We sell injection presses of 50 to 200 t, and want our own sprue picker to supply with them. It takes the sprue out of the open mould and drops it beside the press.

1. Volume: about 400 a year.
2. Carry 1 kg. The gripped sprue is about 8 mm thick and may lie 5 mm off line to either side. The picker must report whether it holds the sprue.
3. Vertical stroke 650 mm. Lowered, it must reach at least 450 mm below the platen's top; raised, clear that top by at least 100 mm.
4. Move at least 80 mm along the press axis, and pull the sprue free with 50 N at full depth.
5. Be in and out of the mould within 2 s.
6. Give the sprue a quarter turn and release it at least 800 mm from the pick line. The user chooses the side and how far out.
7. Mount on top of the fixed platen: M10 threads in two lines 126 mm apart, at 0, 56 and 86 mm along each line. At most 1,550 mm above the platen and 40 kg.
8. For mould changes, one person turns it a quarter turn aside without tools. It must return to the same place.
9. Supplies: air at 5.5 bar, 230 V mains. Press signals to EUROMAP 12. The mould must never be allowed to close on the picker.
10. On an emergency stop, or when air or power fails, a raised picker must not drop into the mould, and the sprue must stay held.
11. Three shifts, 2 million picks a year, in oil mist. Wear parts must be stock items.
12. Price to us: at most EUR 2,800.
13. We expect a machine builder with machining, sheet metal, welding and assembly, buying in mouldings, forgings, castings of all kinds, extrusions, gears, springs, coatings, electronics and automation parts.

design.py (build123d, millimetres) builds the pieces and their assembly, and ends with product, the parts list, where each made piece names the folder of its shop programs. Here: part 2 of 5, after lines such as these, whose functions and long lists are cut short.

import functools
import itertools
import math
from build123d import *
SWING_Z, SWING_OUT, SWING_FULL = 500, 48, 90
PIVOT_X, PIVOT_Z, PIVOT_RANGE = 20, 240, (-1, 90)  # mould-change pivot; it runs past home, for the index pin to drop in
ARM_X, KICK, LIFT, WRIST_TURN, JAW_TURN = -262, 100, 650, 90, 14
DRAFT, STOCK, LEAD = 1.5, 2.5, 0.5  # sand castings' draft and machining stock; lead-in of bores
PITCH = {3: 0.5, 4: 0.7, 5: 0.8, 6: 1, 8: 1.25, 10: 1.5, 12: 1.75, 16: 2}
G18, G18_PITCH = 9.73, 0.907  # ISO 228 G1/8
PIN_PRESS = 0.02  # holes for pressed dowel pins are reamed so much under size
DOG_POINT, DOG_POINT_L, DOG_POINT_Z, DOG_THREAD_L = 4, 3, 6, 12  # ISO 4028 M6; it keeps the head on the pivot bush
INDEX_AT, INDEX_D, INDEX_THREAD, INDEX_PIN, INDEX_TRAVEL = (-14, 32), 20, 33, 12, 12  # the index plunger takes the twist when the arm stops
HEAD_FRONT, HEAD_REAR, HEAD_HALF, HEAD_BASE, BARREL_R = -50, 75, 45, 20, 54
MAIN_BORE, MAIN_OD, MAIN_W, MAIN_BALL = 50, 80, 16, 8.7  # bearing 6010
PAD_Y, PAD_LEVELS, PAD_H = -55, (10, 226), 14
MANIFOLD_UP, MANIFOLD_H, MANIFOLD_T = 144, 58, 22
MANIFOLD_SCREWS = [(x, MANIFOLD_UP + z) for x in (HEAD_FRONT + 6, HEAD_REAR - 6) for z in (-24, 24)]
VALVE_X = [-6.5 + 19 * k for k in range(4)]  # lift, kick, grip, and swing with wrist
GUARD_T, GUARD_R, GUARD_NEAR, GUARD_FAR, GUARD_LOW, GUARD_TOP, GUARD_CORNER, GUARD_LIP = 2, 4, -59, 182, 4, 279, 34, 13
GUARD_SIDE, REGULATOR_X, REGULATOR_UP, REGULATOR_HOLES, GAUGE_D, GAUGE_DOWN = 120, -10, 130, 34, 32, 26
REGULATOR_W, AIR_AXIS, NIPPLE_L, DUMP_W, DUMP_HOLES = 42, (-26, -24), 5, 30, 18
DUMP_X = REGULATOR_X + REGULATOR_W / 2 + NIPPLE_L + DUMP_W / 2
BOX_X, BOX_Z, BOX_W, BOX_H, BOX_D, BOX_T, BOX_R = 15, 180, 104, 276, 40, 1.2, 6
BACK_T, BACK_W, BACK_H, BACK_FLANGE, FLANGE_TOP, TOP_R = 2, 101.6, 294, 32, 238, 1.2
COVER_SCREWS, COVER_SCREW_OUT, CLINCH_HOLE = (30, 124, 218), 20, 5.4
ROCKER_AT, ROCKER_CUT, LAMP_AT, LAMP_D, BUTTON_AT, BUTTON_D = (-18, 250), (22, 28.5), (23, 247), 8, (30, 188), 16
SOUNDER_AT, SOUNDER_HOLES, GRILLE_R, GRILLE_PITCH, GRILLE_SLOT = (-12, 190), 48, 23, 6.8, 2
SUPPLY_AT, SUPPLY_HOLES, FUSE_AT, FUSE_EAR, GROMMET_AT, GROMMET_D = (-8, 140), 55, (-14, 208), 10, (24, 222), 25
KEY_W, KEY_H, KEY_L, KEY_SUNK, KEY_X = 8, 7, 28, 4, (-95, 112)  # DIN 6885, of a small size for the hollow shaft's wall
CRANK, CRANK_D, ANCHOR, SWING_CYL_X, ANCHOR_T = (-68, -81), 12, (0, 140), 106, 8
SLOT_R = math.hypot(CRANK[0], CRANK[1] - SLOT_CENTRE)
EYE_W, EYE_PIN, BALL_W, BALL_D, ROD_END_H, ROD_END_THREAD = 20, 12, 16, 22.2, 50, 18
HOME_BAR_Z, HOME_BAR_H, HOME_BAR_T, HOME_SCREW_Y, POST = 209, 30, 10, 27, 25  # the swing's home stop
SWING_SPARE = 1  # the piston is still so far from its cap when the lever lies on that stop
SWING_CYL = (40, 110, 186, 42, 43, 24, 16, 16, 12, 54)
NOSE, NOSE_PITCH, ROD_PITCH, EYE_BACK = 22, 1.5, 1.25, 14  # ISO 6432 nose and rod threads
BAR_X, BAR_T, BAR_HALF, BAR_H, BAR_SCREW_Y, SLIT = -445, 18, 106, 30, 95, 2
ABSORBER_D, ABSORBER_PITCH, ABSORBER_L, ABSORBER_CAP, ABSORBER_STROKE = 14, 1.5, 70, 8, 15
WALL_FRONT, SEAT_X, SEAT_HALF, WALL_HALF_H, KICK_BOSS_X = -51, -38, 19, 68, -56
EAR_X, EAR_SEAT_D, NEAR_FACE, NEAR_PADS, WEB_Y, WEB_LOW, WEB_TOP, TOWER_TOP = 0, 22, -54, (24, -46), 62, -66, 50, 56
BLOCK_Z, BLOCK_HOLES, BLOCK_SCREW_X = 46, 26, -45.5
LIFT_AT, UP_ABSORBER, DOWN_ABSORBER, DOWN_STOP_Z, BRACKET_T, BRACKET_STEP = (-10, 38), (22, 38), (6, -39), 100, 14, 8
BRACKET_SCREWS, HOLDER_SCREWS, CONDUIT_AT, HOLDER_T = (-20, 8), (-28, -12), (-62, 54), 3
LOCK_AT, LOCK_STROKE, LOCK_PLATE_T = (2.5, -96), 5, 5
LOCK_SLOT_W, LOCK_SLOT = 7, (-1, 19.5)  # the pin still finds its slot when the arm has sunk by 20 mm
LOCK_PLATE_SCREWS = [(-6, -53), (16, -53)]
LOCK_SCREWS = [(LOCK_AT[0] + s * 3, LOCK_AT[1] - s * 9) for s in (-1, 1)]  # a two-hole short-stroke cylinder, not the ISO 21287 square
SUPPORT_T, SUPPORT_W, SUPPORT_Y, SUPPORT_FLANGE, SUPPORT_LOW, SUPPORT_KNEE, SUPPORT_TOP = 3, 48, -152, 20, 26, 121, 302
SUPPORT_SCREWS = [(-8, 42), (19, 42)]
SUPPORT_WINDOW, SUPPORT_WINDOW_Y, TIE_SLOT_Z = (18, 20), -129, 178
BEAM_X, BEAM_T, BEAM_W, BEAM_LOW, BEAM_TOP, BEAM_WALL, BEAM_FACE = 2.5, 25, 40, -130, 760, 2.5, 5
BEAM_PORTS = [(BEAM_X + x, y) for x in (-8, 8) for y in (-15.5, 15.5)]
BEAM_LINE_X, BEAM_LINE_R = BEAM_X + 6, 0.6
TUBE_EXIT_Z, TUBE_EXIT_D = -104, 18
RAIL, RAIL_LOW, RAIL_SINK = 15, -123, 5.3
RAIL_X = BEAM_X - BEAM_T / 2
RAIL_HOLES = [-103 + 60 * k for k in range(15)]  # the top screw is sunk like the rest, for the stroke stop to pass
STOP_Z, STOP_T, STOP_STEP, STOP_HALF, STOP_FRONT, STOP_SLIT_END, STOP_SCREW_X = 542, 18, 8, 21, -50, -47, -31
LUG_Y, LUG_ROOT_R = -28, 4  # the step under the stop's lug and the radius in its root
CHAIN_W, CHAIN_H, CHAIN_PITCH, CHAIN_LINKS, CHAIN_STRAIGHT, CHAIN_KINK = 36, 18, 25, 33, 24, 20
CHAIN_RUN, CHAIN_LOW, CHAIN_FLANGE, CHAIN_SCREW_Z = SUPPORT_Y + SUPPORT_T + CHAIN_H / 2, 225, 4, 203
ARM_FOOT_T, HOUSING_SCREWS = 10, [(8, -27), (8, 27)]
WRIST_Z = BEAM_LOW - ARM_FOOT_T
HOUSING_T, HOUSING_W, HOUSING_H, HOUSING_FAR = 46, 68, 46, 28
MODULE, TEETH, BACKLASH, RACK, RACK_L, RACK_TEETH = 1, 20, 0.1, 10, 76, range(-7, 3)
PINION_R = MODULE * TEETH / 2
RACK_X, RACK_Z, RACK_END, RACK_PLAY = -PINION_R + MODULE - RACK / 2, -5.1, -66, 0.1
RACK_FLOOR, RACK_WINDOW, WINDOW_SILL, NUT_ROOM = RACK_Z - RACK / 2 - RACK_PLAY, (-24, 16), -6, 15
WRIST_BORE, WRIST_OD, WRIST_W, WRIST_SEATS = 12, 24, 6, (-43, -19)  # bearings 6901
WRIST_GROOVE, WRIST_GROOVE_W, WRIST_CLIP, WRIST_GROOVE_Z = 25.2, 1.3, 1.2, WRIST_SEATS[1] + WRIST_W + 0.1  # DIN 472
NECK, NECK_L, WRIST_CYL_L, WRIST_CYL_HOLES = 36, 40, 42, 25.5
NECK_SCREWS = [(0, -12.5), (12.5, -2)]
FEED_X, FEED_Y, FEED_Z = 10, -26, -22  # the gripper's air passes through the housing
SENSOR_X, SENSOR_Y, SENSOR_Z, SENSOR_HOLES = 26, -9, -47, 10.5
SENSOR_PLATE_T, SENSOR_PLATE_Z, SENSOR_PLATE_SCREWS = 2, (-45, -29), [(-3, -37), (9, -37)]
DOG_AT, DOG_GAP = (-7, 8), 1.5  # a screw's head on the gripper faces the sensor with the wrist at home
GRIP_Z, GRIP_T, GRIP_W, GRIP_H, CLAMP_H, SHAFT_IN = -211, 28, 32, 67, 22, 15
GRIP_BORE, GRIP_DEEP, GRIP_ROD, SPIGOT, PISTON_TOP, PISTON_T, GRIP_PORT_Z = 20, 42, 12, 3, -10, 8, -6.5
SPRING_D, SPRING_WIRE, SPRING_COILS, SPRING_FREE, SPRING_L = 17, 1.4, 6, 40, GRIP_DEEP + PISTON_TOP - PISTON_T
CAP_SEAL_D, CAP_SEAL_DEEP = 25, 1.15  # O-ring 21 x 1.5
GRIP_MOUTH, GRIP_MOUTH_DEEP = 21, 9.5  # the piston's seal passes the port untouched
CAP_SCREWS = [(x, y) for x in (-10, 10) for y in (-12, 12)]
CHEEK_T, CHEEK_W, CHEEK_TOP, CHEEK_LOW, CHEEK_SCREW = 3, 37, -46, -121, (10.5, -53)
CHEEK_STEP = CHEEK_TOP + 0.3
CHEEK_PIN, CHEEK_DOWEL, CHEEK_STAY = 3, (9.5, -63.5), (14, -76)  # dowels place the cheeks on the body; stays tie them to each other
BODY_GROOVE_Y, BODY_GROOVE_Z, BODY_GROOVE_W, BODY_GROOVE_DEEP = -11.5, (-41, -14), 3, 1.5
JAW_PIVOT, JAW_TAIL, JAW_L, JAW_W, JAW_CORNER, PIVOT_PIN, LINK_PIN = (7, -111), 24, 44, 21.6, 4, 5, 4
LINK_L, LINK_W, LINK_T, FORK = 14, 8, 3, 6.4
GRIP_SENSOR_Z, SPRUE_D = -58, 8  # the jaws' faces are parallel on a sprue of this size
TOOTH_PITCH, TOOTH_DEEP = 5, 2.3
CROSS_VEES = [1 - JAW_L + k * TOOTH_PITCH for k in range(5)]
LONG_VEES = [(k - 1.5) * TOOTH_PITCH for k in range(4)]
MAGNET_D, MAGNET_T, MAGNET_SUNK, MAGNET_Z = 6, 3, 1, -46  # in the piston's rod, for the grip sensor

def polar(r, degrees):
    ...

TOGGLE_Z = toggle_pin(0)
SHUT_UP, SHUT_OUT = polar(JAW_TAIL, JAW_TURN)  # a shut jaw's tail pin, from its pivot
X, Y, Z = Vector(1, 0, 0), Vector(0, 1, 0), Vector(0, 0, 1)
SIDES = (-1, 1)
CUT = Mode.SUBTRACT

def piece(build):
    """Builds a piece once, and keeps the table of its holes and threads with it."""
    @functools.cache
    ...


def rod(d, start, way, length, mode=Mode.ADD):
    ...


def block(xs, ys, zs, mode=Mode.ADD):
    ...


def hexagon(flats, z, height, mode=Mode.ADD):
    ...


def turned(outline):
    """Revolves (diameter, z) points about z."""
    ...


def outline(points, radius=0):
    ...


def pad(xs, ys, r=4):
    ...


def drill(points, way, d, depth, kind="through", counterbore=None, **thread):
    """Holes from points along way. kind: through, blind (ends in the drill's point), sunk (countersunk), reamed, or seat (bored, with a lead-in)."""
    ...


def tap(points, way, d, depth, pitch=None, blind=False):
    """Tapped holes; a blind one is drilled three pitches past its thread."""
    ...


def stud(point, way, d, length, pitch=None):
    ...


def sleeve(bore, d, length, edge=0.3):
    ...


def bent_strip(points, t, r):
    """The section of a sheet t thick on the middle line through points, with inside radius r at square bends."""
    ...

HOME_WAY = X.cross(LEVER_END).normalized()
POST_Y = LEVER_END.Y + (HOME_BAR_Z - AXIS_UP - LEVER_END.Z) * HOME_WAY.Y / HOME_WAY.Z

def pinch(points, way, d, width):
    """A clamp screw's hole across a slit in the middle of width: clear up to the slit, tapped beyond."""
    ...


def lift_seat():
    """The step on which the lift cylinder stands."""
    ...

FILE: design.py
@piece
def make_lift_bracket():
    with BuildPart() as bracket:
        extrude(pad((-28, 34), (22, WEB_Y + 8)), -BRACKET_T)
        extrude(lift_seat(), -BRACKET_STEP, mode=CUT)
        drill([(*LIFT_AT, 0)], -Z, NOSE + 0.2, BRACKET_T)
        tap([(*UP_ABSORBER, 0)], -Z, ABSORBER_D, BRACKET_T, ABSORBER_PITCH)
        drill([(x, WEB_Y, 0) for x in BRACKET_SCREWS], -Z, 6.6, BRACKET_T)
    return bracket.part


@piece
def make_conduit_holder():
    x, y = CONDUIT_AT
    with BuildPart() as holder:
        extrude(outline([(x - 20, y - 20), (x + 22, y - 20), (x + 26, WEB_Y - 7), (-4, WEB_Y - 7), (-4, y + 20), (x - 20, y + 20)], 5), HOLDER_T)
        drill([(x, y, 0)], Z, 25.3, HOLDER_T)
        drill([(x, WEB_Y, 0) for x in HOLDER_SCREWS], Z, 5.5, HOLDER_T)
    return holder.part


@piece
def make_lock_plate():
    with BuildPart() as plate:
        extrude(Plane.XZ * pad((-13, 23), (-114, NEAR_PADS[1] - 0.5), 3), LOCK_PLATE_T)
        drill([(x, 0, z) for x, z in LOCK_PLATE_SCREWS], -Y, 5.5, LOCK_PLATE_T)
        drill([(x, 0, z) for x, z in LOCK_SCREWS], -Y, 4.5, LOCK_PLATE_T)
    return plate.part


@piece
def make_chain_support():
    t, half, web = SUPPORT_T, SUPPORT_W / 2, SUPPORT_Y + SUPPORT_T / 2
    leg, start = NEAR_FACE - t / 2, SUPPORT_KNEE + 10
    with BuildPart() as support:
        extrude(Plane.YZ * bent_strip([(leg, SUPPORT_LOW), (leg, SUPPORT_KNEE), (web, SUPPORT_KNEE), (web, start)], t, t), half, both=True)
        trough = [(t / 2 - half, SUPPORT_Y + SUPPORT_FLANGE), (t / 2 - half, web), (half - t / 2, web), (half - t / 2, SUPPORT_Y + SUPPORT_FLANGE)]
        extrude(Pos(0, 0, start) * bent_strip(trough, t, t), SUPPORT_TOP - start)
        with BuildSketch(Plane.XZ.offset(-SUPPORT_Y)):
            with Locations(*[(s * half, start - 2) for s in SIDES]):  # bend reliefs
                SlotOverall(17, 4)
            with Locations(*[(s * 7, TIE_SLOT_Z) for s in SIDES]):  # for cable ties
                SlotOverall(9, 4)
        extrude(amount=-t, mode=CUT)
        with BuildSketch(Plane.XY.offset(SUPPORT_KNEE)):
            with Locations((0, SUPPORT_WINDOW_Y)):
                RectangleRounded(*SUPPORT_WINDOW, 5)
        extrude(amount=t, both=True, mode=CUT)
        drill([(x - BEAM_X, NEAR_FACE, z) for x, z in SUPPORT_SCREWS], -Y, 5.5, t)
        drill([(s * 9, SUPPORT_Y, CHAIN_SCREW_Z) for s in SIDES], Y, 5.5, t)
    return support.part


# ---------------------------------------------------------------- arm
def beam_section():
    with BuildSketch() as section:
        with Locations((BEAM_X, 0)):
            RectangleRounded(BEAM_T, BEAM_W, 2)
        with BuildSketch(mode=CUT) as void:  # the tubes run down inside
            add(pad((RAIL_X + BEAM_FACE, RAIL_X + BEAM_T - BEAM_WALL), (BEAM_WALL - BEAM_W / 2, BEAM_W / 2 - BEAM_WALL), 0))
            with Locations(*BEAM_PORTS):
                Circle(4.4, mode=CUT)
            fillet(void.vertices().filter_by(lambda v: abs(v.Y) > 17 or abs(v.Y) < 13), 0.6)
        with Locations(*BEAM_PORTS):
            Circle((5 - PITCH[5]) / 2, mode=CUT)
        with Locations(*[(BEAM_LINE_X, s * BEAM_W / 2) for s in SIDES]):
            Circle(BEAM_LINE_R, mode=CUT)
    return section.sketch


def lock_slot():
    """On the beam's near face."""
    with BuildSketch(Plane.XZ.offset(BEAM_W / 2)) as slot:
        with Locations((LOCK_AT[0], LOCK_AT[1] + sum(LOCK_SLOT) / 2)):
            SlotCenterToCenter(LOCK_SLOT[1] - LOCK_SLOT[0], LOCK_SLOT_W, rotation=90)
    return slot.sketch


@piece
def make_arm_beam():
    with BuildPart() as beam:
        extrude(Pos(0, 0, BEAM_LOW) * beam_section(), BEAM_TOP - BEAM_LOW)
        tap([(RAIL_X, 0, z) for z in RAIL_HOLES], X, 4, BEAM_FACE)
        tap([(x, y, BEAM_LOW) for x, y in BEAM_PORTS], Z, 5, 14)
        tap([(x, y, BEAM_TOP) for x, y in BEAM_PORTS], -Z, 5, 14)
        extrude(lock_slot(), -BEAM_WALL - 3, mode=CUT)
        drill([(RAIL_X + BEAM_T, 0, TUBE_EXIT_Z)], -X, TUBE_EXIT_D, BEAM_WALL)
    return beam.part


def rail_section(play=0):
    """The size 15 rail, its underside on x = 0 and its top toward -x."""
    half = [(play, RAIL / 2), (-6.8, RAIL / 2), (-8.7, 5.5), (-10.2, 5.5), (-12, RAIL / 2), (0.8 - RAIL - play, RAIL / 2), (-RAIL - play, RAIL / 2 - 0.8)]
    return outline([(x, s * (y + play)) for s in SIDES for x, y in half[::s]])


def stop_outline():
    half, back, neck, (x, y) = STOP_HALF, RAIL_X - 1, RAIL_X - 11.5, DOWN_ABSORBER
    jaw = [(0, RAIL / 2), (7.7, RAIL / 2), (9.2, 6), (RAIL + 0.2, 6)]  # a lip runs in the rail's waist, so that the slackened stop stays on
    with BuildSketch() as stop:
        add(outline([(STOP_FRONT, half), (back, half), (back, y + 15), (x - 9, y + 7), (x + 6, y + 7), (x + 6, y - 8), (back, y - 8), (neck, y + 5), (neck, -half), (STOP_FRONT, -half)], 3))
        add(outline([(RAIL_X - up, s * wide) for s in SIDES for up, wide in jaw[::s]]), mode=CUT)
        fillet(stop.vertices().filter_by(lambda v: abs(v.X - RAIL_X + jaw[1][0]) < 0.01 and abs(v.Y) < RAIL), 3)
        with Locations(*[(RAIL_X - RAIL + 1.9, s * jaw[-1][1]) for s in SIDES]):  # room for the rail's head
            Circle(2.9, mode=CUT)
    return stop.sketch


UNDER_LUG = ((-36, 26), (-54, LUG_Y), (0, STOP_STEP))


@piece
def make_stroke_stop():
    """Pinches the rail with 7.8 kN, which holds 2.3 kN; its lug lands on the down absorber with 0.74 kN."""
    with BuildPart() as stop:
        extrude(stop_outline(), STOP_T)
        with BuildPart(mode=CUT) as step:
            block(*UNDER_LUG)
            fillet(step.edges().filter_by(Axis.X).group_by(Axis.Z)[-1].sort_by(Axis.Y)[-1], LUG_ROOT_R)
        block((STOP_SLIT_END, RAIL_X - RAIL), (-SLIT / 2, SLIT / 2), (0, STOP_T), CUT)
        pinch([(STOP_SCREW_X, -STOP_HALF, STOP_T / 2)], Y, 8, 2 * STOP_HALF)
    return stop.part


@piece
def make_arm_foot():
    with BuildPart() as foot:
        extrude(outline([(-HOUSING_T / 2, -HOUSING_W / 2 + 0.5), (HOUSING_T / 2, -HOUSING_W / 2 + 0.5), (32, 26), (32, 50), (-HOUSING_T / 2, 50)], 4), ARM_FOOT_T)
        drill([(x, y, 0) for x, y in BEAM_PORTS], Z, 5.5, ARM_FOOT_T, counterbore=(10, 5.5))
        drill([(x, y, 0) for x, y in HOUSING_SCREWS], Z, 6.6, ARM_FOOT_T)
        drill([(*LIFT_AT, 0)], Z, 11, ARM_FOOT_T)
    return foot.part


# ---------------------------------------------------------------- wrist
def nut_room():
    """Room for the lift rod's nut."""
    return pad((-HOUSING_T / 2 - 10, 1), (HOUSING_FAR - 1, HOUSING_W / 2 + 10), 3.5)


@piece
def make_wrist_housing():
    x, y = HOUSING_T / 2, HOUSING_W / 2
    with BuildPart() as housing:
        extrude(pad((-x, x), (-y, y), 1.5), -HOUSING_H)
        extrude(nut_room(), -NUT_ROOM, mode=CUT)
        block((RACK_X - RACK / 2 - RACK_PLAY, RACK_X + RACK / 2 + RACK_PLAY), (-y, y), (RACK_FLOOR, 0), CUT)
        block((-x, RACK_X), RACK_WINDOW, (WINDOW_SILL, 0), CUT)  # the rack is greased through this window, and backed by its sill
        drill([(0, 0, 0)], -Z, WRIST_OD, -WRIST_SEATS[0], "seat")
        drill([(0, 0, 0)], -Z, 20, HOUSING_H)
        rod(WRIST_GROOVE, (0, 0, WRIST_GROOVE_Z), Z, WRIST_GROOVE_W, CUT)
        tap([(*p, 0) for p in HOUSING_SCREWS], -Z, 6, 12, blind=True)
        tap([(RACK_X + a, -y, RACK_Z + b) for a, b in NECK_SCREWS], Y, 4, 10, blind=True)
        tap([(FEED_X, -y, FEED_Z)], Y, 5, 5.5, blind=True)
        tap([(x, FEED_Y, FEED_Z)], -X, 5, 10, blind=True)
        tap([(a, -y, z) for a, z in SENSOR_PLATE_SCREWS], Y, 4, 7, blind=True)
    return housing.part


CYLINDER_SCREWS = [(a * WRIST_CYL_HOLES / 2, b * WRIST_CYL_HOLES / 2) for a in SIDES for b in SIDES]


@piece
def make_wrist_neck():
    with BuildPart() as neck:
        with BuildSketch(Plane.XZ):
            RectangleRounded(NECK, NECK, 5)
        extrude(amount=NECK_L)
        drill([(0, -NECK_L, 0)], Y, 15, NECK_L)
        drill([(x, -NECK_L, z) for x, z in NECK_SCREWS], Y, 4.5, NECK_L, counterbore=(8, NECK_L - 22))
        tap([(x, -NECK_L, z) for x, z in CYLINDER_SCREWS], Y, 4, 10, blind=True)
    return neck.part


@piece
def make_wrist_rack():
    pitch_line, slope, quarter = RACK / 2 - MODULE, math.tan(math.radians(20)), math.pi * MODULE / 4 + BACKLASH / 2
    with BuildPart() as rack:
        block((-RACK / 2, RACK / 2), (RACK_END, RACK_END + RACK_L), (-RACK / 2, RACK / 2))
        with BuildSketch():
            with Locations(*[(pitch_line, k * math.pi * MODULE) for k in RACK_TEETH]):
                add(outline([(h * MODULE, s * (quarter + h * MODULE * slope)) for s in SIDES for h in (-1.25, 1.1)[::s]]))
        extrude(amount=RACK, both=True, mode=CUT)
        tap([(0, RACK_END, 0)], Y, 6, 12, blind=True)
    return rack.part


GEAR_LOW, GEAR_TOP, PINION_END, PINION_FLAT, FLAT_L = -10, -1, GRIP_Z + CLAMP_H - SHAFT_IN - WRIST_Z, 5, 7
SET_SCREW_Z = CLAMP_H - 8
FLAT_Z = GRIP_Z + SET_SCREW_Z - WRIST_Z
PINION_BLANK = [(0, PINION_END), (WRIST_BORE - 1, PINION_END), (WRIST_BORE - 0.03, PINION_END + LEAD), (WRIST_BORE - 0.03, WRIST_SEATS[0] - 2), (WRIST_BORE + 0.01, WRIST_SEATS[0] - 1),
                (WRIST_BORE + 0.01, WRIST_SEATS[1] + WRIST_W), (15, WRIST_SEATS[1] + WRIST_W), (15, GEAR_LOW), (2 * (PINION_R + MODULE), GEAR_LOW), (2 * (PINION_R + MODULE), GEAR_TOP), (0, GEAR_TOP)]


@piece
def make_wrist_pinion():
    base = PINION_R * math.cos(math.radians(20))
    involute = lambda r: math.degrees(math.sqrt(r * r / base**2 - 1) - math.acos(base / r)) if r > base else 0
    half_gap = lambda r: 90 / TEETH + math.degrees(BACKLASH / 2 / PINION_R) + involute(r) - involute(PINION_R)
    radii = [base + k * (PINION_R + 1.2 * MODULE - base) / 5 for k in range(6)]
    with BuildSketch() as gap:
        with BuildLine():
            flanks = [Spline([polar(r, s * half_gap(r)) for r in radii]) for s in SIDES]
            Polyline(flanks[0] @ 0, *[polar(PINION_R - 1.25 * MODULE, s * half_gap(base)) for s in SIDES], flanks[1] @ 0)
            Line(flanks[0] @ 1, flanks[1] @ 1)
        make_face()
    with BuildPart() as pinion:
        turned(PINION_BLANK)
        with BuildSketch(Plane.XY.offset(GEAR_LOW)):
            with PolarLocations(0, TEETH, 180 / TEETH):
                add(gap.sketch)
        extrude(amount=GEAR_TOP - GEAR_LOW, dir=Z, mode=CUT)
        block((-6, 6), (-7, -PINION_FLAT), (FLAT_Z - FLAT_L / 2, FLAT_Z + FLAT_L / 2), CUT)  # a notch: a slack set screw still carries the gripper
    return pinion.part


BEARING_GAP = WRIST_SEATS[1] - WRIST_SEATS[0] - WRIST_W
BEARING_SPACER, INNER_SPACER = sleeve(20, WRIST_OD - 0.1, BEARING_GAP), sleeve(12.2, 15, BEARING_GAP)
WRIST_COLLAR = sleeve(12.2, 15, WRIST_Z + WRIST_SEATS[0] - GRIP_Z - CLAMP_H)


@piece
def make_bearing_spacer():
    with BuildPart() as spacer:
        turned(BEARING_SPACER)
    return spacer.part


@piece
def make_inner_spacer():  # backs the upper inner ring while the pinion is pressed in
    with BuildPart() as spacer:
        turned(INNER_SPACER)
    return spacer.part


@piece
def make_wrist_collar():
    with BuildPart() as collar:
        turned(WRIST_COLLAR)
    return collar.part


@piece
def make_sensor_plate():
    """Screwed to the housing's near face, and bent round its corner."""
    t, near, (low, top) = SENSOR_PLATE_T, -HOUSING_W / 2, SENSOR_PLATE_Z
    with BuildPart() as plate:
        extrude(Pos(0, 0, low) * bent_strip([(SENSOR_PLATE_SCREWS[0][0] - 7, near - t / 2), (SENSOR_X - t / 2, near - t / 2), (SENSOR_X - t / 2, SENSOR_Y)], t, t), top - low)
        extrude(Plane.YZ.offset(SENSOR_X) * pad((SENSOR_Y - 10, SENSOR_Y + 10), (SENSOR_Z - 8, top), 2), -t)
        drill([(x, near, z) for x, z in SENSOR_PLATE_SCREWS], -Y, 4.5, t)
        tap([(SENSOR_X, SENSOR_Y + s * SENSOR_HOLES / 2, SENSOR_Z) for s in SIDES], -X, 3, t)
    return plate.part


# ---------------------------------------------------------------- gripper
@piece
def make_gripper_clamp():
    """Holds the gripper on the wrist shaft, and caps its cylinder."""
    with BuildPart() as clamp:
        with BuildSketch():
            RectangleRounded(GRIP_T, GRIP_W, 2)
        extrude(amount=CLAMP_H)
        rod(GRIP_MOUTH - 0.1, (0, 0, 0), -Z, SPIGOT)
        drill([(0, 0, CLAMP_H)], -Z, WRIST_BORE, SHAFT_IN + 1, "seat")
        drill([(x, y, CLAMP_H) for x, y in CAP_SCREWS], -Z, 3.4, CLAMP_H, counterbore=(6, 4))
        tap([(0, -GRIP_W / 2, SET_SCREW_Z)], Y, 6, 11)
        tap([(GRIP_T / 2, *DOG_AT)], -X, 4, 7, blind=True)
    return clamp.part


@piece
def make_gripper_body():
    inner = GRIP_T / 2 - CHEEK_T
    with BuildPart() as body:
        with BuildSketch():
            RectangleRounded(GRIP_T, GRIP_W, 2)
        extrude(amount=-GRIP_H)
        for s in SIDES:
            block((s * inner, s * GRIP_T), (-GRIP_W, GRIP_W), (-GRIP_H, CHEEK_STEP), CUT)
        drill([(0, 0, -GRIP_MOUTH_DEEP)], -Z, GRIP_BORE, GRIP_DEEP - GRIP_MOUTH_DEEP, "seat")
        rod(GRIP_MOUTH, (0, 0, 0), -Z, GRIP_MOUTH_DEEP, CUT)
        rod(CAP_SEAL_D, (0, 0, 0), -Z, CAP_SEAL_DEEP, CUT)
        drill([(0, 0, -GRIP_DEEP)], -Z, GRIP_ROD, GRIP_H - GRIP_DEEP, "reamed")
        tap([(x, y, 0) for x, y in CAP_SCREWS], -Z, 3, 8, blind=True)
        tap([(inner, s * CHEEK_SCREW[0], CHEEK_SCREW[1]) for s in SIDES], -X, 4, 2 * inner)
        drill([(inner, s * CHEEK_DOWEL[0], CHEEK_DOWEL[1]) for s in SIDES], -X, CHEEK_PIN, 2 * inner, "reamed")
        with BuildSketch(Plane.YZ.offset(-GRIP_T / 2)):  # groove for a second sensor
            with Locations((BODY_GROOVE_Y, sum(BODY_GROOVE_Z) / 2)):
                SlotCenterToCenter(BODY_GROOVE_Z[1] - BODY_GROOVE_Z[0], BODY_GROOVE_W, rotation=90)
        extrude(amount=BODY_GROOVE_DEEP, mode=CUT)
        tap([(0, -GRIP_W / 2, GRIP_SENSOR_Z)], Y, 3, 6, blind=True)
        tap([(GRIP_T / 2, 0, GRIP_PORT_Z)], -X, 5, 4.5)  # air over the piston
        drill([(0, -GRIP_W / 2, 4 - GRIP_DEEP)], Y, 2, 6.5)  # vents the spring's room
    return body.part


PISTON_END, PISTON_FORK, SEAL_GROOVE, SEAL_W = TOGGLE_Z - 4.5, TOGGLE_Z + 5, 14, 2.5  # the groove of a 20 x 14 x 2.25 lip seal
SEAL_Z = PISTON_TOP - PISTON_T / 2
GRIPPER_PISTON = [(0, PISTON_END), (GRIP_ROD - 1, PISTON_END), (GRIP_ROD - 0.06, PISTON_END + LEAD), (GRIP_ROD - 0.06, PISTON_TOP - PISTON_T), (GRIP_BORE - 0.08, PISTON_TOP - PISTON_T),
                  (GRIP_BORE - 0.08, PISTON_TOP), (8, PISTON_TOP), (8, -SPIGOT), (0, -SPIGOT)]


@piece
def make_gripper_piston():
    with BuildPart() as piston:
        turned(GRIPPER_PISTON)
        rod(GRIP_BORE, (0, 0, SEAL_Z - SEAL_W / 2), Z, SEAL_W, CUT)
        rod(SEAL_GROOVE, (0, 0, SEAL_Z - SEAL_W / 2), Z, SEAL_W)
        block((-FORK / 2, FORK / 2), (-7, 7), (PISTON_END, PISTON_FORK), CUT)
        drill([(GRIP_ROD / 2, 0, TOGGLE_Z)], -X, LINK_PIN - PIN_PRESS, GRIP_ROD, "reamed")
        drill([(0, -GRIP_ROD / 2, MAGNET_Z)], Y, MAGNET_D + 0.1, MAGNET_SUNK + MAGNET_T, "blind")
    return piston.part


@piece
def make_gripper_spring():
    with BuildPart() as spring:
        rod(SPRING_D, (0, 0, 0), Z, SPRING_L)
        rod(SPRING_D - 2 * SPRING_WIRE, (0, 0, 0), Z, SPRING_L, CUT)
    return spring.part


@piece
def make_gripper_cheek():
    half = CHEEK_W / 2
    with BuildPart() as cheek:
        side = [(half - 3, CHEEK_TOP), (half, CHEEK_TOP - 14), (half, CHEEK_LOW + 12), (half - 7, CHEEK_LOW)]
        extrude(Plane.YZ * outline([(s * y, z) for s in SIDES for y, z in side[::s]], 4), CHEEK_T)
        drill([(CHEEK_T, s * CHEEK_SCREW[0], CHEEK_SCREW[1]) for s in SIDES], -X, 4.5, CHEEK_T)
        drill([(CHEEK_T, s * JAW_PIVOT[0], JAW_PIVOT[1]) for s in SIDES], -X, PIVOT_PIN - PIN_PRESS, CHEEK_T, "reamed")
        drill([(CHEEK_T, s * y, z) for y, z in (CHEEK_DOWEL, CHEEK_STAY) for s in SIDES], -X, CHEEK_PIN - PIN_PRESS, CHEEK_T, "reamed")
        drill([(CHEEK_T, s * (JAW_PIVOT[0] + SHUT_OUT), JAW_PIVOT[1] + SHUT_UP) for s in SIDES], -X, 2.5, CHEEK_T)  # the tail pins are oiled through these with the jaws shut
    return cheek.part


JAW_FACE = SPRUE_D / 2 - JAW_PIVOT[0]
JAW_BITE = JAW_TURN - math.degrees(math.asin(SPRUE_D / 2 / (JAW_L - 3)))  # turned so far it meets the sprue; at JAW_TURN the lowest teeth meet
TAIL_UP, TAIL_OUT = polar(JAW_TAIL, JAW_BITE)
JAW_FORK = TAIL_UP - 7


def jaw_outline():
    with BuildSketch() as side:
        add(outline([(JAW_FACE, -JAW_L), (JAW_FACE + 4.5, -JAW_L), (4.5, -16), (6.5, -2), (TAIL_OUT + 5, TAIL_UP + 4.5), (TAIL_OUT - 4, TAIL_UP + 4.5), (-6, 1), (JAW_FACE, -16)]))
        fillet(side.vertices().filter_by(lambda v: -25 < v.Y < 10), 10)
        fillet(side.vertices().filter_by(lambda v: v.Y > 10), 4)
        fillet(side.vertices().filter_by(lambda v: v.Y < 1 - JAW_L), 1)
    return side.sketch


@piece
def make_gripper_jaw():
    """About its pivot, as it stands on the sprue: crossed vees leave pointed teeth, which look toward -y."""
    with BuildPart() as jaw:
        extrude(Plane.YZ * jaw_outline(), JAW_W, both=True)
        extrude(Plane.XZ * pad((-JAW_W / 2, JAW_W / 2), (-JAW_L, JAW_L), JAW_CORNER), JAW_W, both=True, mode=Mode.INTERSECT)
        block((-FORK / 2, FORK / 2), (-10, 15), (JAW_FORK, TAIL_UP + 6), CUT)
        with BuildSketch(Plane.YZ):
            with Locations(*[(JAW_FACE, z) for z in CROSS_VEES]):
                RegularPolygon(TOOTH_DEEP, 4)
        extrude(amount=JAW_W, both=True, mode=CUT)
        with BuildSketch(Plane.XY.offset(CROSS_VEES[-1])):
            with Locations(*[(x, JAW_FACE) for x in LONG_VEES]):
                RegularPolygon(TOOTH_DEEP, 4)
        extrude(amount=-JAW_L, mode=CUT)
        drill([(JAW_W / 2, 0, 0)], -X, PIVOT_PIN + 0.05, JAW_W, "reamed")
        drill([(JAW_W / 2, TAIL_OUT, TAIL_UP)], -X, LINK_PIN - PIN_PRESS, JAW_W, "reamed")
    return jaw.part


@piece
def make_toggle_link():
    with BuildPart() as link:
        with BuildSketch(Plane.YZ):
            with Locations((0, -LINK_L / 2)):
                SlotCenterToCenter(LINK_L, LINK_W, rotation=90)
        extrude(amount=LINK_T)
        drill([(LINK_T, 0, 0), (LINK_T, 0, -LINK_L)], -X, LINK_PIN + 0.05, LINK_T, "reamed")
    return link.part


# ---------------------------------------------------------------- standard parts
CAP_HEAD = {3: (5.5, 2.5), 4: (7, 3), 5: (8.5, 4), 6: (10, 5), 8: (13, 6), 10: (16, 8), 12: (18, 10)}  # ISO 4762: head, socket
BUTTON_HEAD = {3: (5.7, 1.65, 2), 4: (7.6, 2.2, 2.5), 5: (9.5, 2.75, 3)}  # ISO 7380: head, height, socket


@piece
def make_cap_screw(d, length):
    head, socket = CAP_HEAD[d]
    with BuildPart() as screw:
        turned([(0, -length), (0.85 * d, -length), (d, 0.08 * d - length), (d, 0), (head, 0), (head, 0.9 * d), (0.88 * head, d), (0, d)])
        hexagon(socket, d, -0.55 * d, CUT)
    return screw.part


@piece
def make_button_screw(d, length):
    head, high, socket = BUTTON_HEAD[d]
    with BuildPart() as screw:
        turned([(0, -length), (0.8 * d, -length), (d, 0.12 * d - length), (d, 0), (head, 0), (head, 0.15 * high), (0.9 * head, 0.4 * high), (0.45 * head, high), (0, high)])
        hexagon(socket, high, -0.7 * high, CUT)
    return screw.part


@piece
def make_countersunk_screw(d, length):
    with BuildPart() as screw:
        turned([(0, -length), (0.85 * d, -length), (d, 0.08 * d - length), (d, -0.62 * d), (2.24 * d, 0), (0, 0)])
        hexagon(0.625 * d, 0, -0.4 * d, CUT)
    return screw.part


@piece
def make_set_screw(d, length):
    with BuildPart() as screw:
        turned([(0, -length), (0.7 * d, -length), (d, 0.15 * d - length), (d, 0), (0, 0)])
        hexagon(d / 2, 0, -d / 2, CUT)
    return screw.part


@piece
def make_dog_screw(d, length):  # ISO 4028
    with BuildPart() as screw:
        stud((0, 0, 0), -Z, d, length - DOG_POINT_L - 1)
        turned([(0, -length), (DOG_POINT, -length), (DOG_POINT, DOG_POINT_L - length), (d, DOG_POINT_L + 1 - length), (0, DOG_POINT_L + 1 - length)])
        hexagon(d / 2, 0, -d / 2, CUT)
    return screw.part


@piece
def make_nut(d, flats, high, pitch=None):
    with BuildPart() as nut:
        turned([(0, 0), (flats, 0), (1.16 * flats, 0.05 * flats), (1.16 * flats, high - 0.05 * flats), (flats, high), (0, high)])
        hexagon(flats + 0.01, 0, high, Mode.INTERSECT)
        tap([(0, 0, 0)], Z, d, high, pitch)
    return nut.part


@piece
def make_flange_nut():  # DIN 6923 M12
    with BuildPart() as nut:
        turned([(0, 0), (26, 0), (26, 1.8), (18, 3.5), (0, 3.5)])
        hexagon(18, 0, 12)
        tap([(0, 0, 0)], Z, CRANK_D, 12)
    return nut.part


@piece
def make_nylon_nut():  # ISO 7040 M5
    with BuildPart() as nut:
        hexagon(8, 0, 4.7)
        turned([(0, 4.7), (7.5, 4.7), (6.4, 6.2), (0, 6.2)])
        rod(5, (0, 0, 0), Z, 6.2, CUT)
    return nut.part


@piece
def make_clinch_nut():  # M4
    with BuildPart() as nut:
        turned([(4, -0.9), (CLINCH_HOLE, -0.9), (CLINCH_HOLE, 0), (7.9, 0), (7.9, 2), (4, 2)])
    return nut.part


@piece
def make_ring(bore, d, length):
    """Washers, dowel pins, bearing rings, ball bushes and the magnet."""
    with BuildPart() as ring:
        turned(sleeve(bore, d, length, min(0.3, length / 5)))
    return ring.part


def make_inner_ring(bore, d, width):
    return make_ring(bore, bore + 0.32 * (d - bore), width)


def make_outer_ring(bore, d, width):
    return make_ring(bore + 0.32 * (d - bore) + 0.4, d, width)


@piece
def make_main_ring(inner):
    with BuildPart() as ring:
        add((make_inner_ring if inner else make_outer_ring)(MAIN_BORE, MAIN_OD, MAIN_W))
        with Locations((0, 0, MAIN_W / 2)):
            Torus((MAIN_BORE + MAIN_OD) / 4, MAIN_BALL / 2 + 0.03 * (not inner), mode=Mode.ADD if inner else CUT)
    return ring.part


@piece
def make_clip(bore, d, t, gap):
    with BuildPart() as clip:
        turned(sleeve(bore, d, t, 0.1))
        block((-gap / 2, gap / 2), (0, d), (0, t), CUT)
    return clip.part


@piece
def make_o_ring(bore, cord):
    with BuildPart() as ring:
        Torus((bore + cord) / 2, cord / 2)
    return ring.part


@piece
def make_lip_seal():  # air over the piston spreads its lips; vented, they barely touch
    inner, outer = SEAL_GROOVE, GRIP_BORE
    with BuildPart() as seal:
        turned([(inner, 0), (outer - 0.8, 0), (outer + 0.2, 2), (outer - 1, 2.25), (outer - 2.4, 1), (inner + 2, 1), (inner + 1.2, 2.25), (inner, 2.25)])
    return seal.part


@piece
def make_tie(bore, width):
    """A cable tie drawn tight and cut off, its head toward +x."""
    with BuildPart() as tie:
        turned(sleeve(bore, bore + 2.4, width))
        block((bore / 2 + 0.3, bore / 2 + 4.5), (-2.5, 2.5), (-1, width + 1))
        block((bore / 2 + 1.5, bore / 2 + 4.5), (-1, 1), (0, width), CUT)
    return tie.part


@piece
def make_key():
    with BuildPart() as key:
        with BuildSketch():
            SlotOverall(KEY_L, KEY_W)
        extrude(amount=KEY_H)
    return key.part

@piece
def make_lock_nut():  # DIN 981 KM10
    with BuildPart() as nut:
        turned([(0, 0), (59, 0), (70, 3), (70, 11), (0, 11)])
        with PolarLocations(35, 4):
            Box(5, 6, 30, mode=CUT)
        tap([(0, 0, 0)], Z, MAIN_BORE, 11, 1.5)
    return nut.part


@piece
def make_clamp_lever():
    with BuildPart() as lever:
        turned([(0, 0), (26, 0), (26, 12), (31, 12), (29, 36), (22, 40), (0, 40)])
        extrude(Plane.XZ * outline([(8, 20), (102, 40), (102, 50), (8, 37)], 4), 5, both=True)
        stud((0, 0, 0), -Z, 16, 40)
    return lever.part


# ---------------------------------------------------------------- bought units
@piece
def make_index_body():
    with BuildPart() as body:
        stud((0, 0, 0), -Z, INDEX_D, INDEX_THREAD, 1.5)
        hexagon(22, 0, 10)
        rod(INDEX_PIN + 0.06, (0, 0, 10), -Z, INDEX_THREAD + 10, CUT)
    return body.part


@piece
def make_index_pin():
    tip = -INDEX_THREAD - INDEX_TRAVEL
    with BuildPart() as pin:
        turned([(0, tip), (INDEX_PIN - 2, tip), (INDEX_PIN, tip + 1), (INDEX_PIN, 10.3), (20.5, 10.3), (22, 21), (33, 29), (33, 33), (22, 40), (0, 42.3)])
    return pin.part


def ports(sizes):
    """A round cylinder's front and rear port."""
    length, cap_d, cap = sizes[2], sizes[4], sizes[5]
    return [Vector(0, cap_d / 2, z) for z in (-cap / 2, cap / 2 - length)]


@piece
def make_cylinder_body(sizes, eye=False):
    bore, _, length, barrel, cap_d, cap, nose, rod_d = sizes[:8]
    with BuildPart() as body:
        turned([(0, 0), (cap_d - 1, 0), (cap_d, -0.5), (cap_d, -cap), (barrel, -cap - 1), (barrel, cap + 1 - length), (cap_d, cap - length), (cap_d, 1 - length), (cap_d - 2, -length), (0, -length)])
        if eye:
            rod(rod_d + 8, (0, 0, 0), Z, nose)
        else:
            stud((0, 0, 0), Z, NOSE, nose, NOSE_PITCH)
        rod(bore, (0, 0, -cap), -Z, length - 2 * cap, CUT)
        rod(rod_d + 0.1, (0, 0, nose), -Z, nose + cap, CUT)
        tap(ports(sizes), -Y, G18, 6, G18_PITCH)
        if eye:
            block((-EYE_W / 2, EYE_W / 2), (-13, 13), (-length, -length - EYE_BACK))
            rod(26, (-EYE_W / 2, 0, -length - EYE_BACK), X, EYE_W)
            rod(EYE_PIN, (-EYE_W / 2, 0, -length - EYE_BACK), X, EYE_W, CUT)
    return body.part


@piece
def make_cylinder_rod(sizes):
    bore, stroke, length, _, _, cap, nose, rod_d, thread, tip = sizes
    long = min(26, tip - nose - 5)
    with BuildPart() as piston:
        rod(bore - 0.1, (0, 0, cap - length), Z, length - 2 * cap - stroke)
        rod(rod_d, (0, 0, cap - length), Z, length - cap + tip - long)
        stud((0, 0, tip - long), Z, thread, long, ROD_PITCH)
    return piston.part


@piece
def make_wrist_cylinder():
    """Compact, 20 mm bore; the knurled knob on its back sets the stroke."""
    with BuildPart() as body:
        with BuildSketch():
            RectangleRounded(NECK, NECK, 3)
            with PolarLocations(NECK / 2, 2, 90):  # grooves for switches
                Rectangle(6, 5, mode=CUT)
        extrude(amount=WRIST_CYL_L)
        turned([(0, WRIST_CYL_L), (13, WRIST_CYL_L), (13, WRIST_CYL_L + 20), (25, WRIST_CYL_L + 20), (26, WRIST_CYL_L + 21), (26, WRIST_CYL_L + 27), (24, WRIST_CYL_L + 28), (0, WRIST_CYL_L + 28)])
        hexagon(16, WRIST_CYL_L, 5)
        hexagon(4, WRIST_CYL_L + 28, -4, CUT)
        rod(20, (0, 0, 8), Z, 10 + WRIST_TRAVEL, CUT)
        rod(8.1, (0, 0, 0), Z, 8, CUT)
        drill([(*p, WRIST_CYL_L) for p in CYLINDER_SCREWS], -Z, 4.4, WRIST_CYL_L, counterbore=(7.6, 5))
        tap(WRIST_PORTS, -X, 5, 5)
    return body.part


WRIST_TRAVEL = math.radians(WRIST_TURN) * PINION_R
WRIST_PORTS = [Vector(NECK / 2, 0, z) for z in (8, WRIST_CYL_L - 8)]


@piece
def make_wrist_cylinder_rod():
    out = HOUSING_W / 2 + NECK_L + RACK_END
    with BuildPart() as piston:
        rod(19.9, (0, 0, 8 + WRIST_TRAVEL), Z, 10)
        rod(8, (0, 0, -out), Z, out + 8 + WRIST_TRAVEL)
        stud((0, 0, -out), -Z, 6, 10)
    return piston.part


LOCK_PORT = Vector(13.5, 20, 0)


@piece
def make_lock_cylinder():
    with BuildPart() as body:
        with BuildSketch(Plane.XZ):
            RectangleRounded(27, 27, 3)
        extrude(amount=-30)
        rod(12, (0, 4, 0), Y, 10 + LOCK_STROKE, CUT)
        rod(6.1, (0, 4, 0), Y, 26, CUT)
        tap([LOCK_PORT], -X, 5, 5)
        tap([(x - LOCK_AT[0], 0, z - LOCK_AT[1]) for x, z in LOCK_SCREWS], Y, 4, 10)
    return body.part


@piece
def make_lock_pin():
    with BuildPart() as pin:
        rod(11.9, (0, 4, 0), Y, 10)
        rod(6, (0, 4, 0), Y, 29)
    return pin.part


@piece
def make_absorber():
    with BuildPart() as body:
        stud((0, 0, 0), -Z, ABSORBER_D, ABSORBER_L - 14, ABSORBER_PITCH)
        turned([(0, -ABSORBER_L), (10, -ABSORBER_L), (11.5, 1 - ABSORBER_L), (11.5, 7 - ABSORBER_L), (9, 7 - ABSORBER_L), (9, 14 - ABSORBER_L), (0, 14 - ABSORBER_L)])
        rod(4.1, (0, 0, 0), -Z, 12, CUT)
        rod(9, (0, 0, -12), -Z, 8 + ABSORBER_STROKE + 0.5, CUT)
    return body.part


@piece
def make_absorber_plunger():
    with BuildPart() as plunger:
        turned([(0, -20 - ABSORBER_STROKE), (8.9, -20 - ABSORBER_STROKE), (8.9, -12 - ABSORBER_STROKE), (4, -12 - ABSORBER_STROKE), (4, 0), (11, 0), (11, ABSORBER_CAP - 1), (9, ABSORBER_CAP), (0, ABSORBER_CAP)])
    return plunger.part


@piece
def make_rail():
    with BuildPart() as rail:
        extrude(Pos(0, 0, RAIL_LOW) * rail_section(), BEAM_TOP - RAIL_LOW - 0.5)
        drill([(-RAIL, 0, z) for z in RAIL_HOLES], X, 4.5, RAIL, counterbore=(7.5, RAIL_SINK))
    return rail.part


@piece
def make_rail_block():
    top = SEAT_X - RAIL_X
    with BuildPart() as runner:
        block((top, -4.3), (-17, 17), (-19.7, 19.7))
        block((top + 1, -4.3), (-16.5, 16.5), (-28, 28))
        extrude(rail_section(0.08), 30, both=True, mode=CUT)
        tap([(top, a * BLOCK_HOLES / 2, b * BLOCK_HOLES / 2) for a in SIDES for b in SIDES], X, 4, 5.5)
    return runner.part


@piece
def make_rail_wiper():
    with BuildPart() as wiper:
        block((SEAT_X - RAIL_X + 1.5, -3.3), (-16, 16), (-30.7, 30.7))
        block((-30, -4.3), (-17, 17), (-28, 28), CUT)
        extrude(rail_section(0.08), 32, both=True, mode=CUT)
    return wiper.part


def chain_plates(z, inner, reach):
    """A link's two side plates round a joint at z: the inner pair has the pins, the outer pair their holes."""
    start, t = (CHAIN_W / 2 - 4, 1.9) if inner else (CHAIN_W / 2 - 2, 2)
    for s in SIDES:
        rod(CHAIN_H, (s * start, 0, z), X * s, t)
        block((s * start, s * (start + t)), (-CHAIN_H / 2, CHAIN_H / 2), (z, z + reach))
        rod(6 if inner else 6.2, (s * start, 0, z), X * s, 3.4, Mode.ADD if inner else CUT)


def chain_frame(low, high):
    x, y = CHAIN_W / 2, CHAIN_H / 2
    block((-x, x), (-y, y), (low, high))
    block((4 - x, x - 4), (1.6 - y, y - 1.6), (low, high), CUT)


@piece
def make_chain_link():
    x, y = CHAIN_W / 2 - 4.2, CHAIN_H / 2
    with BuildPart() as link:
        chain_frame(y + 0.5, CHAIN_PITCH - y - 0.5)
        chain_plates(0, True, CHAIN_PITCH / 2)
        chain_plates(CHAIN_PITCH, False, -CHAIN_PITCH / 2)
        block((-x, x), (-y, 1.6 - y), (0.3, CHAIN_PITCH - 0.3))  # closed back
    return link.part


@piece
def make_chain_start():
    x, y = CHAIN_W / 2, CHAIN_H / 2
    with BuildPart() as start:
        chain_frame(-14, -y - 0.5)
        chain_plates(0, False, -12)
        block((-x, x), (-y, 2.5 - y), (CHAIN_SCREW_Z - CHAIN_LOW - 9, -14))
        drill([(s * 9, -y, CHAIN_SCREW_Z - CHAIN_LOW) for s in SIDES], Y, 5.5, 2.5)
    return start.part


@piece
def make_chain_end():
    y, z = CHAIN_PINS[-1]
    with BuildPart() as end:
        extrude(pad((-CHAIN_W / 2, BEAM_T / 2 + 1), (-BEAM_W / 2 - y, BEAM_W / 2 - y), 2), CHAIN_FLANGE)
        chain_frame(0, z - BEAM_TOP - CHAIN_H / 2 - 0.5)
        chain_plates(z - BEAM_TOP, True, -12)
        drill([(a - BEAM_X, b - y, 0) for a, b in BEAM_PORTS], Z, 5.5, CHAIN_FLANGE)
    return end.part


@piece
def make_conduit_gland():
    with BuildPart() as gland:
        turned([(0, 0), (30, 0), (31, 22), (28, 24), (0, 24)])
        hexagon(31, 0, 6)
        stud((0, 0, 0), -Z, 25, 10, 1.5)
        rod(21.5, (0, 0, -10), Z, 34, CUT)
        rod(27, (0, 0, 8), Z, 16, CUT)
    return gland.part


@piece
def make_elbow(d, tube, throttle=False, run=0):
    """Push-in elbow, its tube leaving toward +x; with a throttle it is a meter-out speed controller, and with a run straight on a tee."""
    body, level, out = elbow_sizes(d)
    with BuildPart() as elbow:
        stud((0, 0, 0), -Z, d, 4 if d == 5 else 5.5, PITCH.get(d, G18_PITCH))
        rod(body, (0, 0, 0), Z, level + body / 2)
        hexagon(body + 0.5, 0, 3)
        rod(tube + 4.5, (0, 0, level), X, out)
        if run:
            rod(run + 5, (0, 0, level), Z, 16)
            rod(run + 0.2, (0, 0, level - 1), Z, 17, CUT)
        rod(tube + 0.2, (out, 0, level), -X, out - 1, CUT)
        rod(2.5, (0, 0, level), -Z, 20, CUT)
        if throttle:
            top, nut, stem = level + body / 2 - 0.5, body - 3, body / 2 - 1.5
            turned([(0, top), (nut, top), (nut, top + stem), (stem, top + stem), (stem, top + nut), (nut - 1, top + nut), (nut - 1, top + nut + stem + 1), (0, top + nut + stem + 1)])
    return elbow.part


def elbow_sizes(d):
    return (9, 8, 16) if d == 5 else (13, 10, 21)


@piece
def make_reed_switch():
    with BuildPart() as switch:
        block((-3.5, 3.5), (0, 6), (-6, 22))
        block((-3.5, 3.5), (4.5, 6), (0, 4), CUT)  # the band lies in this notch
    return switch.part


@piece
def make_switch_band(barrel):
    with BuildPart() as band:
        with BuildSketch():
            for t, mode in ((0.8, Mode.ADD), (0, CUT)):
                r = barrel / 2 + t
                Circle(r, mode=mode)
                add(outline([polar(r - 0.05, 45), (3.5 + t / 2, r + 4.5), (-3.5 - t / 2, r + 4.5), polar(r - 0.05, 135)]), mode=mode)
        extrude(amount=4)
        block((-2.5, 2.5), (barrel / 2 + 5, barrel / 2 + 8.5), (0, 4))  # buckle
        block((-1, 1), (barrel / 2 + 5.5, barrel / 2 + 8.5), (0.8, 3.2), CUT)
    return band.part


@piece
def make_wrist_sensor():
    """It senses from its back, below the screws."""
    with BuildPart() as sensor:
        extrude(Plane.YZ * pad((-9, 9), (-23, 5), 1.5), 18)
        drill([(18, s * SENSOR_HOLES / 2, 0) for s in SIDES], -X, 3.4, 18, counterbore=(6, 9))
    return sensor.part


@piece
def make_grip_sensor():
    """Slid along its slot until it is on with a sprue in the jaws, and off with them open or shut empty."""
    with BuildPart() as sensor:
        extrude(Plane.XZ * pad((-9, 9), (-8, 14), 1.5), 6)
        for width, floor in ((3.4, 0), (6, 3)):
            with BuildSketch(Plane.XZ.offset(floor)):
                SlotCenterToCenter(6, width, rotation=90)
            extrude(amount=6, mode=CUT)
    return sensor.part


MANIFOLD_PORTS = [Vector(HEAD_REAR, MANIFOLD_T / 2, z) for z in (0, -14, 14)]  # supply and two exhausts


@piece
def make_manifold():
    with BuildPart() as manifold:
        block((HEAD_FRONT + 1, HEAD_REAR), (0, MANIFOLD_T), (-MANIFOLD_H / 2, MANIFOLD_H / 2))
        drill([(x, MANIFOLD_T, z - MANIFOLD_UP) for x, z in MANIFOLD_SCREWS], -Y, 5.5, MANIFOLD_T)
        tap(MANIFOLD_PORTS, -X, G18, 6, G18_PITCH)
        drill(MANIFOLD_PORTS, -X, 7, 108)
        drill([(x, MANIFOLD_T, p.Z) for x in VALVE_X for p in MANIFOLD_PORTS], -Y, 5, MANIFOLD_T / 2)
        tap([(x + s * 6, MANIFOLD_T, s * 22) for x in VALVE_X for s in SIDES], -Y, 3, 9)
    return manifold.part


VALVE_PORTS = [Vector(0, 27, z) for z in (-9.5, 9.5)]


@piece
def make_valve():
    with BuildPart() as valve:
        extrude(pad((-9, 9), (0, 27), 1), 30, both=True)
        tap(VALVE_PORTS, -Y, G18, 8, G18_PITCH)
        drill([(s * 6, 27, s * 22) for s in SIDES], -Y, 3.3, 27)
    return valve.part


@piece
def make_valve_coil():  # both pilot coils lie in one head, with a push button for each
    with BuildPart() as coil:
        block((-8.7, 8.7), (0.5, 26.5), (30, 68))
        block((-8, 8), (26, 46), (44, 68))
        for s in SIDES:
            rod(5, (s * 4.5, 26, 37), Y, 2)
        rod(11, (0, 13, 68), Z, 4)
        rod(10, (0, 37, 68), Z, 7)
        rod(4, (0, 37, 70), Z, 5, CUT)
    return coil.part


@piece
def make_straight_fitting(tube):
    """Push-in fitting; without a tube, a sintered silencer."""
    with BuildPart() as fitting:
        stud((0, 0, 0), -Z, G18, 5.5, G18_PITCH)
        hexagon(11.5, 0, 5)
        turned([(0, 0), (11, 0), (11 if tube else 8, 16), (0, 16)])
        rod(3, (0, 0, -6), Z, 12, CUT)
        if tube:
            rod(tube + 0.2, (0, 0, 4), Z, 12, CUT)
    return fitting.part


CHECK_OUT, CHECK_PILOT, CHECK_L = 25, 35, 41


@piece
def make_check_valve():
    """The jaws' tube leaves toward +x, and pressure in the pilot port at -x opens the way back. The button beside the tube vents the jaws by hand."""
    with BuildPart() as valve:
        stud((0, 0, 0), -Z, G18, 5.5, G18_PITCH)
        rod(13, (0, 0, 0), Z, CHECK_L)
        hexagon(14, 0, 5)
        rod(8.5, (0, 0, CHECK_OUT), X, 17)
        rod(5, (0, 0, CHECK_PILOT), X, 9.5)
        rod(4.2, (17, 0, CHECK_OUT), -X, 16, CUT)
        rod(2.5, (0, 0, CHECK_OUT), -Z, CHECK_OUT + 6, CUT)
        rod(4.2, (-7.5, 0, CHECK_PILOT), X, 9.5, CUT)
    return valve.part


REGULATOR_PORTS, DUMP_PORTS = ([Vector(s * width / 2, *AIR_AXIS) for s in SIDES] for width in (REGULATOR_W, DUMP_W))
DUMP_EXHAUST = Vector(0, AIR_AXIS[0], -43)


@piece
def make_regulator():
    with BuildPart() as unit:
        block((-REGULATOR_W / 2, REGULATOR_W / 2), (-46, -6), (-43, -8))
        block((-24, 24), (-9, 0), (-9, 7))
        for d, z, length in ((28, -8, 42), (36, -42, -58), (10, -100, -14)):  # knob, bowl, drain
            rod(d, (0, -26, z), Z * math.copysign(1, length), abs(length))
        rod(30, (0, -26, -46), -Z, 50, CUT)
        rod(GAUGE_D, (0, -7, -GAUGE_DOWN), Y, 13)  # the gauge looks out through the guard
        tap([(s * REGULATOR_HOLES / 2, 0, 0) for s in SIDES], -Y, 5, 9)
        for s, port in zip(SIDES, REGULATOR_PORTS):
            tap([port], X * -s, G18, 8, G18_PITCH)
    return unit.part


@piece
def make_nipple():
    with BuildPart() as nipple:
        hexagon(14, 0, NIPPLE_L)
        stud((0, 0, 0), -Z, G18, 5.5, G18_PITCH)
        stud((0, 0, NIPPLE_L), Z, G18, 5.5, G18_PITCH)
        rod(6, (0, 0, -6), Z, NIPPLE_L + 12, CUT)
    return nipple.part


@piece
def make_dump_valve():
    """With its coil dead it shuts off the supply and vents the manifold; switched on, it lets the pressure up slowly."""
    y, z = AIR_AXIS
    with BuildPart() as valve:
        block((-DUMP_W / 2, DUMP_W / 2), (y - 16, 0), (DUMP_EXHAUST.Z, -6))
        block((-11, 11), (y - 11, y + 15), (-6, 26))  # coil
        rod(4, (0, y, 26), -Z, 5, CUT)
        rod(6, DUMP_PORTS[0], X, DUMP_W, CUT)
        tap([(s * DUMP_HOLES / 2, 0, z) for s in SIDES], -Y, 5, 9)
        tap([DUMP_EXHAUST], Z, G18, 8, G18_PITCH)
        for s, port in zip(SIDES, DUMP_PORTS):
            tap([port], X * -s, G18, 8, G18_PITCH)
    return valve.part


@piece
def make_supply():
    with BuildPart() as supply:
        block((-39, 39), (-25.5, 25.5), (0, 28))
        block((25, 39), (-24, 24), (14, 28), CUT)
        with Locations((-6, 0, 28)), GridLocations(7, 0, 8, 1):  # vents
            Box(3, 36, 2, mode=CUT)
        tap([(s * SUPPLY_HOLES / 2, 0, 0) for s in SIDES], Z, 3, 5)  # its screws may enter 2 mm at most
    return supply.part


@piece
def make_fuse_block():
    with BuildPart() as holder:
        block((-16, 16), (-6, 6), (0, 12))
        block((-12, 12), (-4, 4), (12, 18))  # the carrier pulls out with the fuse
        block((-4, 4), (-FUSE_EAR - 4, -6), (0, 2.5))
        drill([(0, -FUSE_EAR, 0)], Z, 3.4, 2.5)
        for s in SIDES:
            rod(3, (s * 16, 0, 6), X * -s, 5, CUT)
    return holder.part


@piece
def make_rocker_case():
    with BuildPart() as case:
        block((-12.5, 12.5), (-15.5, 15.5), (0, 2.5))
        block((-ROCKER_CUT[0] / 2, ROCKER_CUT[0] / 2), (-ROCKER_CUT[1] / 2, ROCKER_CUT[1] / 2), (-18, 0))
        for s in SIDES:  # snap wings
            y = ROCKER_CUT[1] / 2
            block((-ROCKER_CUT[0], ROCKER_CUT[0]), (s * (y - 2.2), s * (y - 1)), (-13, -BOX_T), CUT)
            extrude(Plane.YZ * outline([(s * y, -BOX_T), (s * (y + 0.6), -BOX_T), (s * y, -8)]), 5, both=True)
        with Locations((0, 0, -21)), GridLocations(11, 12, 2, 2):  # blade terminals
            Box(6.3, 0.8, 6)
    return case.part


@piece
def make_rocker():
    with BuildPart() as rocker:
        extrude(Plane.YZ * outline([(-12, 2.5), (12, 2.5), (12, 8), (0, 5), (-12, 4)]), 9, both=True)
    return rocker.part


@piece
def make_panel_part(d, pitch, bezel, high, deep):
    """A lamp, button or socket with a threaded neck, held by a nut behind the panel."""
    with BuildPart() as part:
        turned([(0, 0), (bezel, 0), (bezel, high - 1), (bezel - 2, high), (0, high)])
        stud((0, 0, 0), -Z, d, 9, pitch)
        rod(d - 3, (0, 0, -9), -Z, deep - 9)
    return part.part


@piece
def make_socket(d, pins, flange_at):
    """The shelf's underside is z = 0; the flange lies on one of its faces, and the nut on the other."""
    with BuildPart() as socket:
        stud((0, 0, 9.5), -Z, d, 19, 1)
        rod(max(19, d + 3), (0, 0, flange_at), Z, 2.5)
        rod(d - 2.8, (0, 0, 0), Z, 10, CUT)
        block((-1, 1), (d / 2 - 2.2, d / 2 - 1), (0, 9.5))  # key
        with Locations((0, 0, 3)), PolarLocations(d / 4, pins):
            Cylinder(0.5, 8)
    return socket.part


@piece
def make_sounder():
    with BuildPart() as sounder:
        with BuildSketch():
            RectangleRounded(SOUNDER_HOLES + 8, SOUNDER_HOLES + 8, 4)
            with GridLocations(SOUNDER_HOLES, SOUNDER_HOLES, 2, 2):
                Circle(1.7, mode=CUT)
        extrude(amount=-2)
        turned([(0, -2), (50, -2), (30, -9), (28, -14), (0, -14)])
        Cone(5, GRILLE_R, 5, align=(Align.CENTER, Align.CENTER, Align.MAX), mode=CUT)
    return sounder.part


@piece
def make_grommet(hole, bore, flange, wall):
    with BuildPart() as grommet:
        turned([(bore, 2), (flange, 2), (flange, 0), (hole, 0), (hole, -wall), (flange, -wall), (flange, -wall - 2), (bore, -wall - 2)])
        for rims, radius in ((-1, 0.8), (0, 0.4)):
            fillet(grommet.edges().filter_by(lambda e: e.is_closed).group_by(SortBy.RADIUS)[rims], radius)
    return grommet.part


# ---------------------------------------------------------------- where the links stand
def spot(place, *point):
    return (place * Pos(*point)).position


def toward(place, way):
    return spot(place, way) - place.position


def crank_pin(swing):
    return spot(Pos(0, 0, SWING_Z) * Rot(-swing, 0, 0), SWING_CYL_X, *CRANK)


WORLD = Location()
HEAD = Pos(0, 0, PIVOT_Z)
BOX = Pos(BOX_X, PAD_Y, BOX_Z)
BACK, PANEL = (BOX * Plane.XZ.offset(out).location for out in (BACK_T, BOX_D))
MANIFOLD = HEAD * Pos(0, HEAD_HALF, MANIFOLD_UP)
VALVES = [MANIFOLD * Pos(x, MANIFOLD_T, 0) for x in VALVE_X]
INDEX = HEAD * Pos(*INDEX_AT, INDEX_THREAD + 0.5)
FUSE = BACK * Pos(*FUSE_AT)
REGULATOR = HEAD * Pos(REGULATOR_X, GUARD_FAR - GUARD_T, REGULATOR_UP)
DUMP = REGULATOR * Pos(DUMP_X - REGULATOR_X, 0, 0)
HOME_BAR = HEAD * Pos(HEAD_REAR, 0, HOME_BAR_Z)
HOME_POST = HOME_BAR * Plane((HOME_BAR_T, POST_Y, 0), x_dir=X, z_dir=HOME_WAY).location
FRAME = Pos(0, 0, SWING_Z) * Rot(-SWING_OUT, 0, 0)
ARM = FRAME * Pos(ARM_X, 0, 0)
WRIST = ARM * Pos(0, 0, WRIST_Z)
GRIP = ARM * Pos(0, 0, GRIP_Z)
U, W = toward(FRAME, Y), toward(FRAME, Z)
ALONG_X = Plane.YZ.location

ANCHOR_AT = Vector(SWING_CYL_X, *ANCHOR)
REACH = crank_pin(SWING_OUT) - ANCHOR_AT
SWING_WAY = REACH.normalized()
SWING_EYE = Plane(ANCHOR_AT, x_dir=X, z_dir=SWING_WAY).location
SWING_BODY = SWING_EYE * Pos(0, 0, EYE_BACK + SWING_CYL[2])
ROD_END = SWING_EYE * Pos(0, 0, REACH.length)
SWING_RUN = REACH.length - SLOT_R + SWING_SPARE
KICK_BODY = FRAME * Pos(BAR_X, 0, 0) * ALONG_X * Rot(0, 0, 180)
LIFT_BODY = ARM * Plane((*LIFT_AT, WEB_LOW - BRACKET_STEP), x_dir=-Y, z_dir=-Z).location
WRIST_BODY = WRIST * Pos(RACK_X, -HOUSING_W / 2 - NECK_L, RACK_Z) * Plane.XZ.location
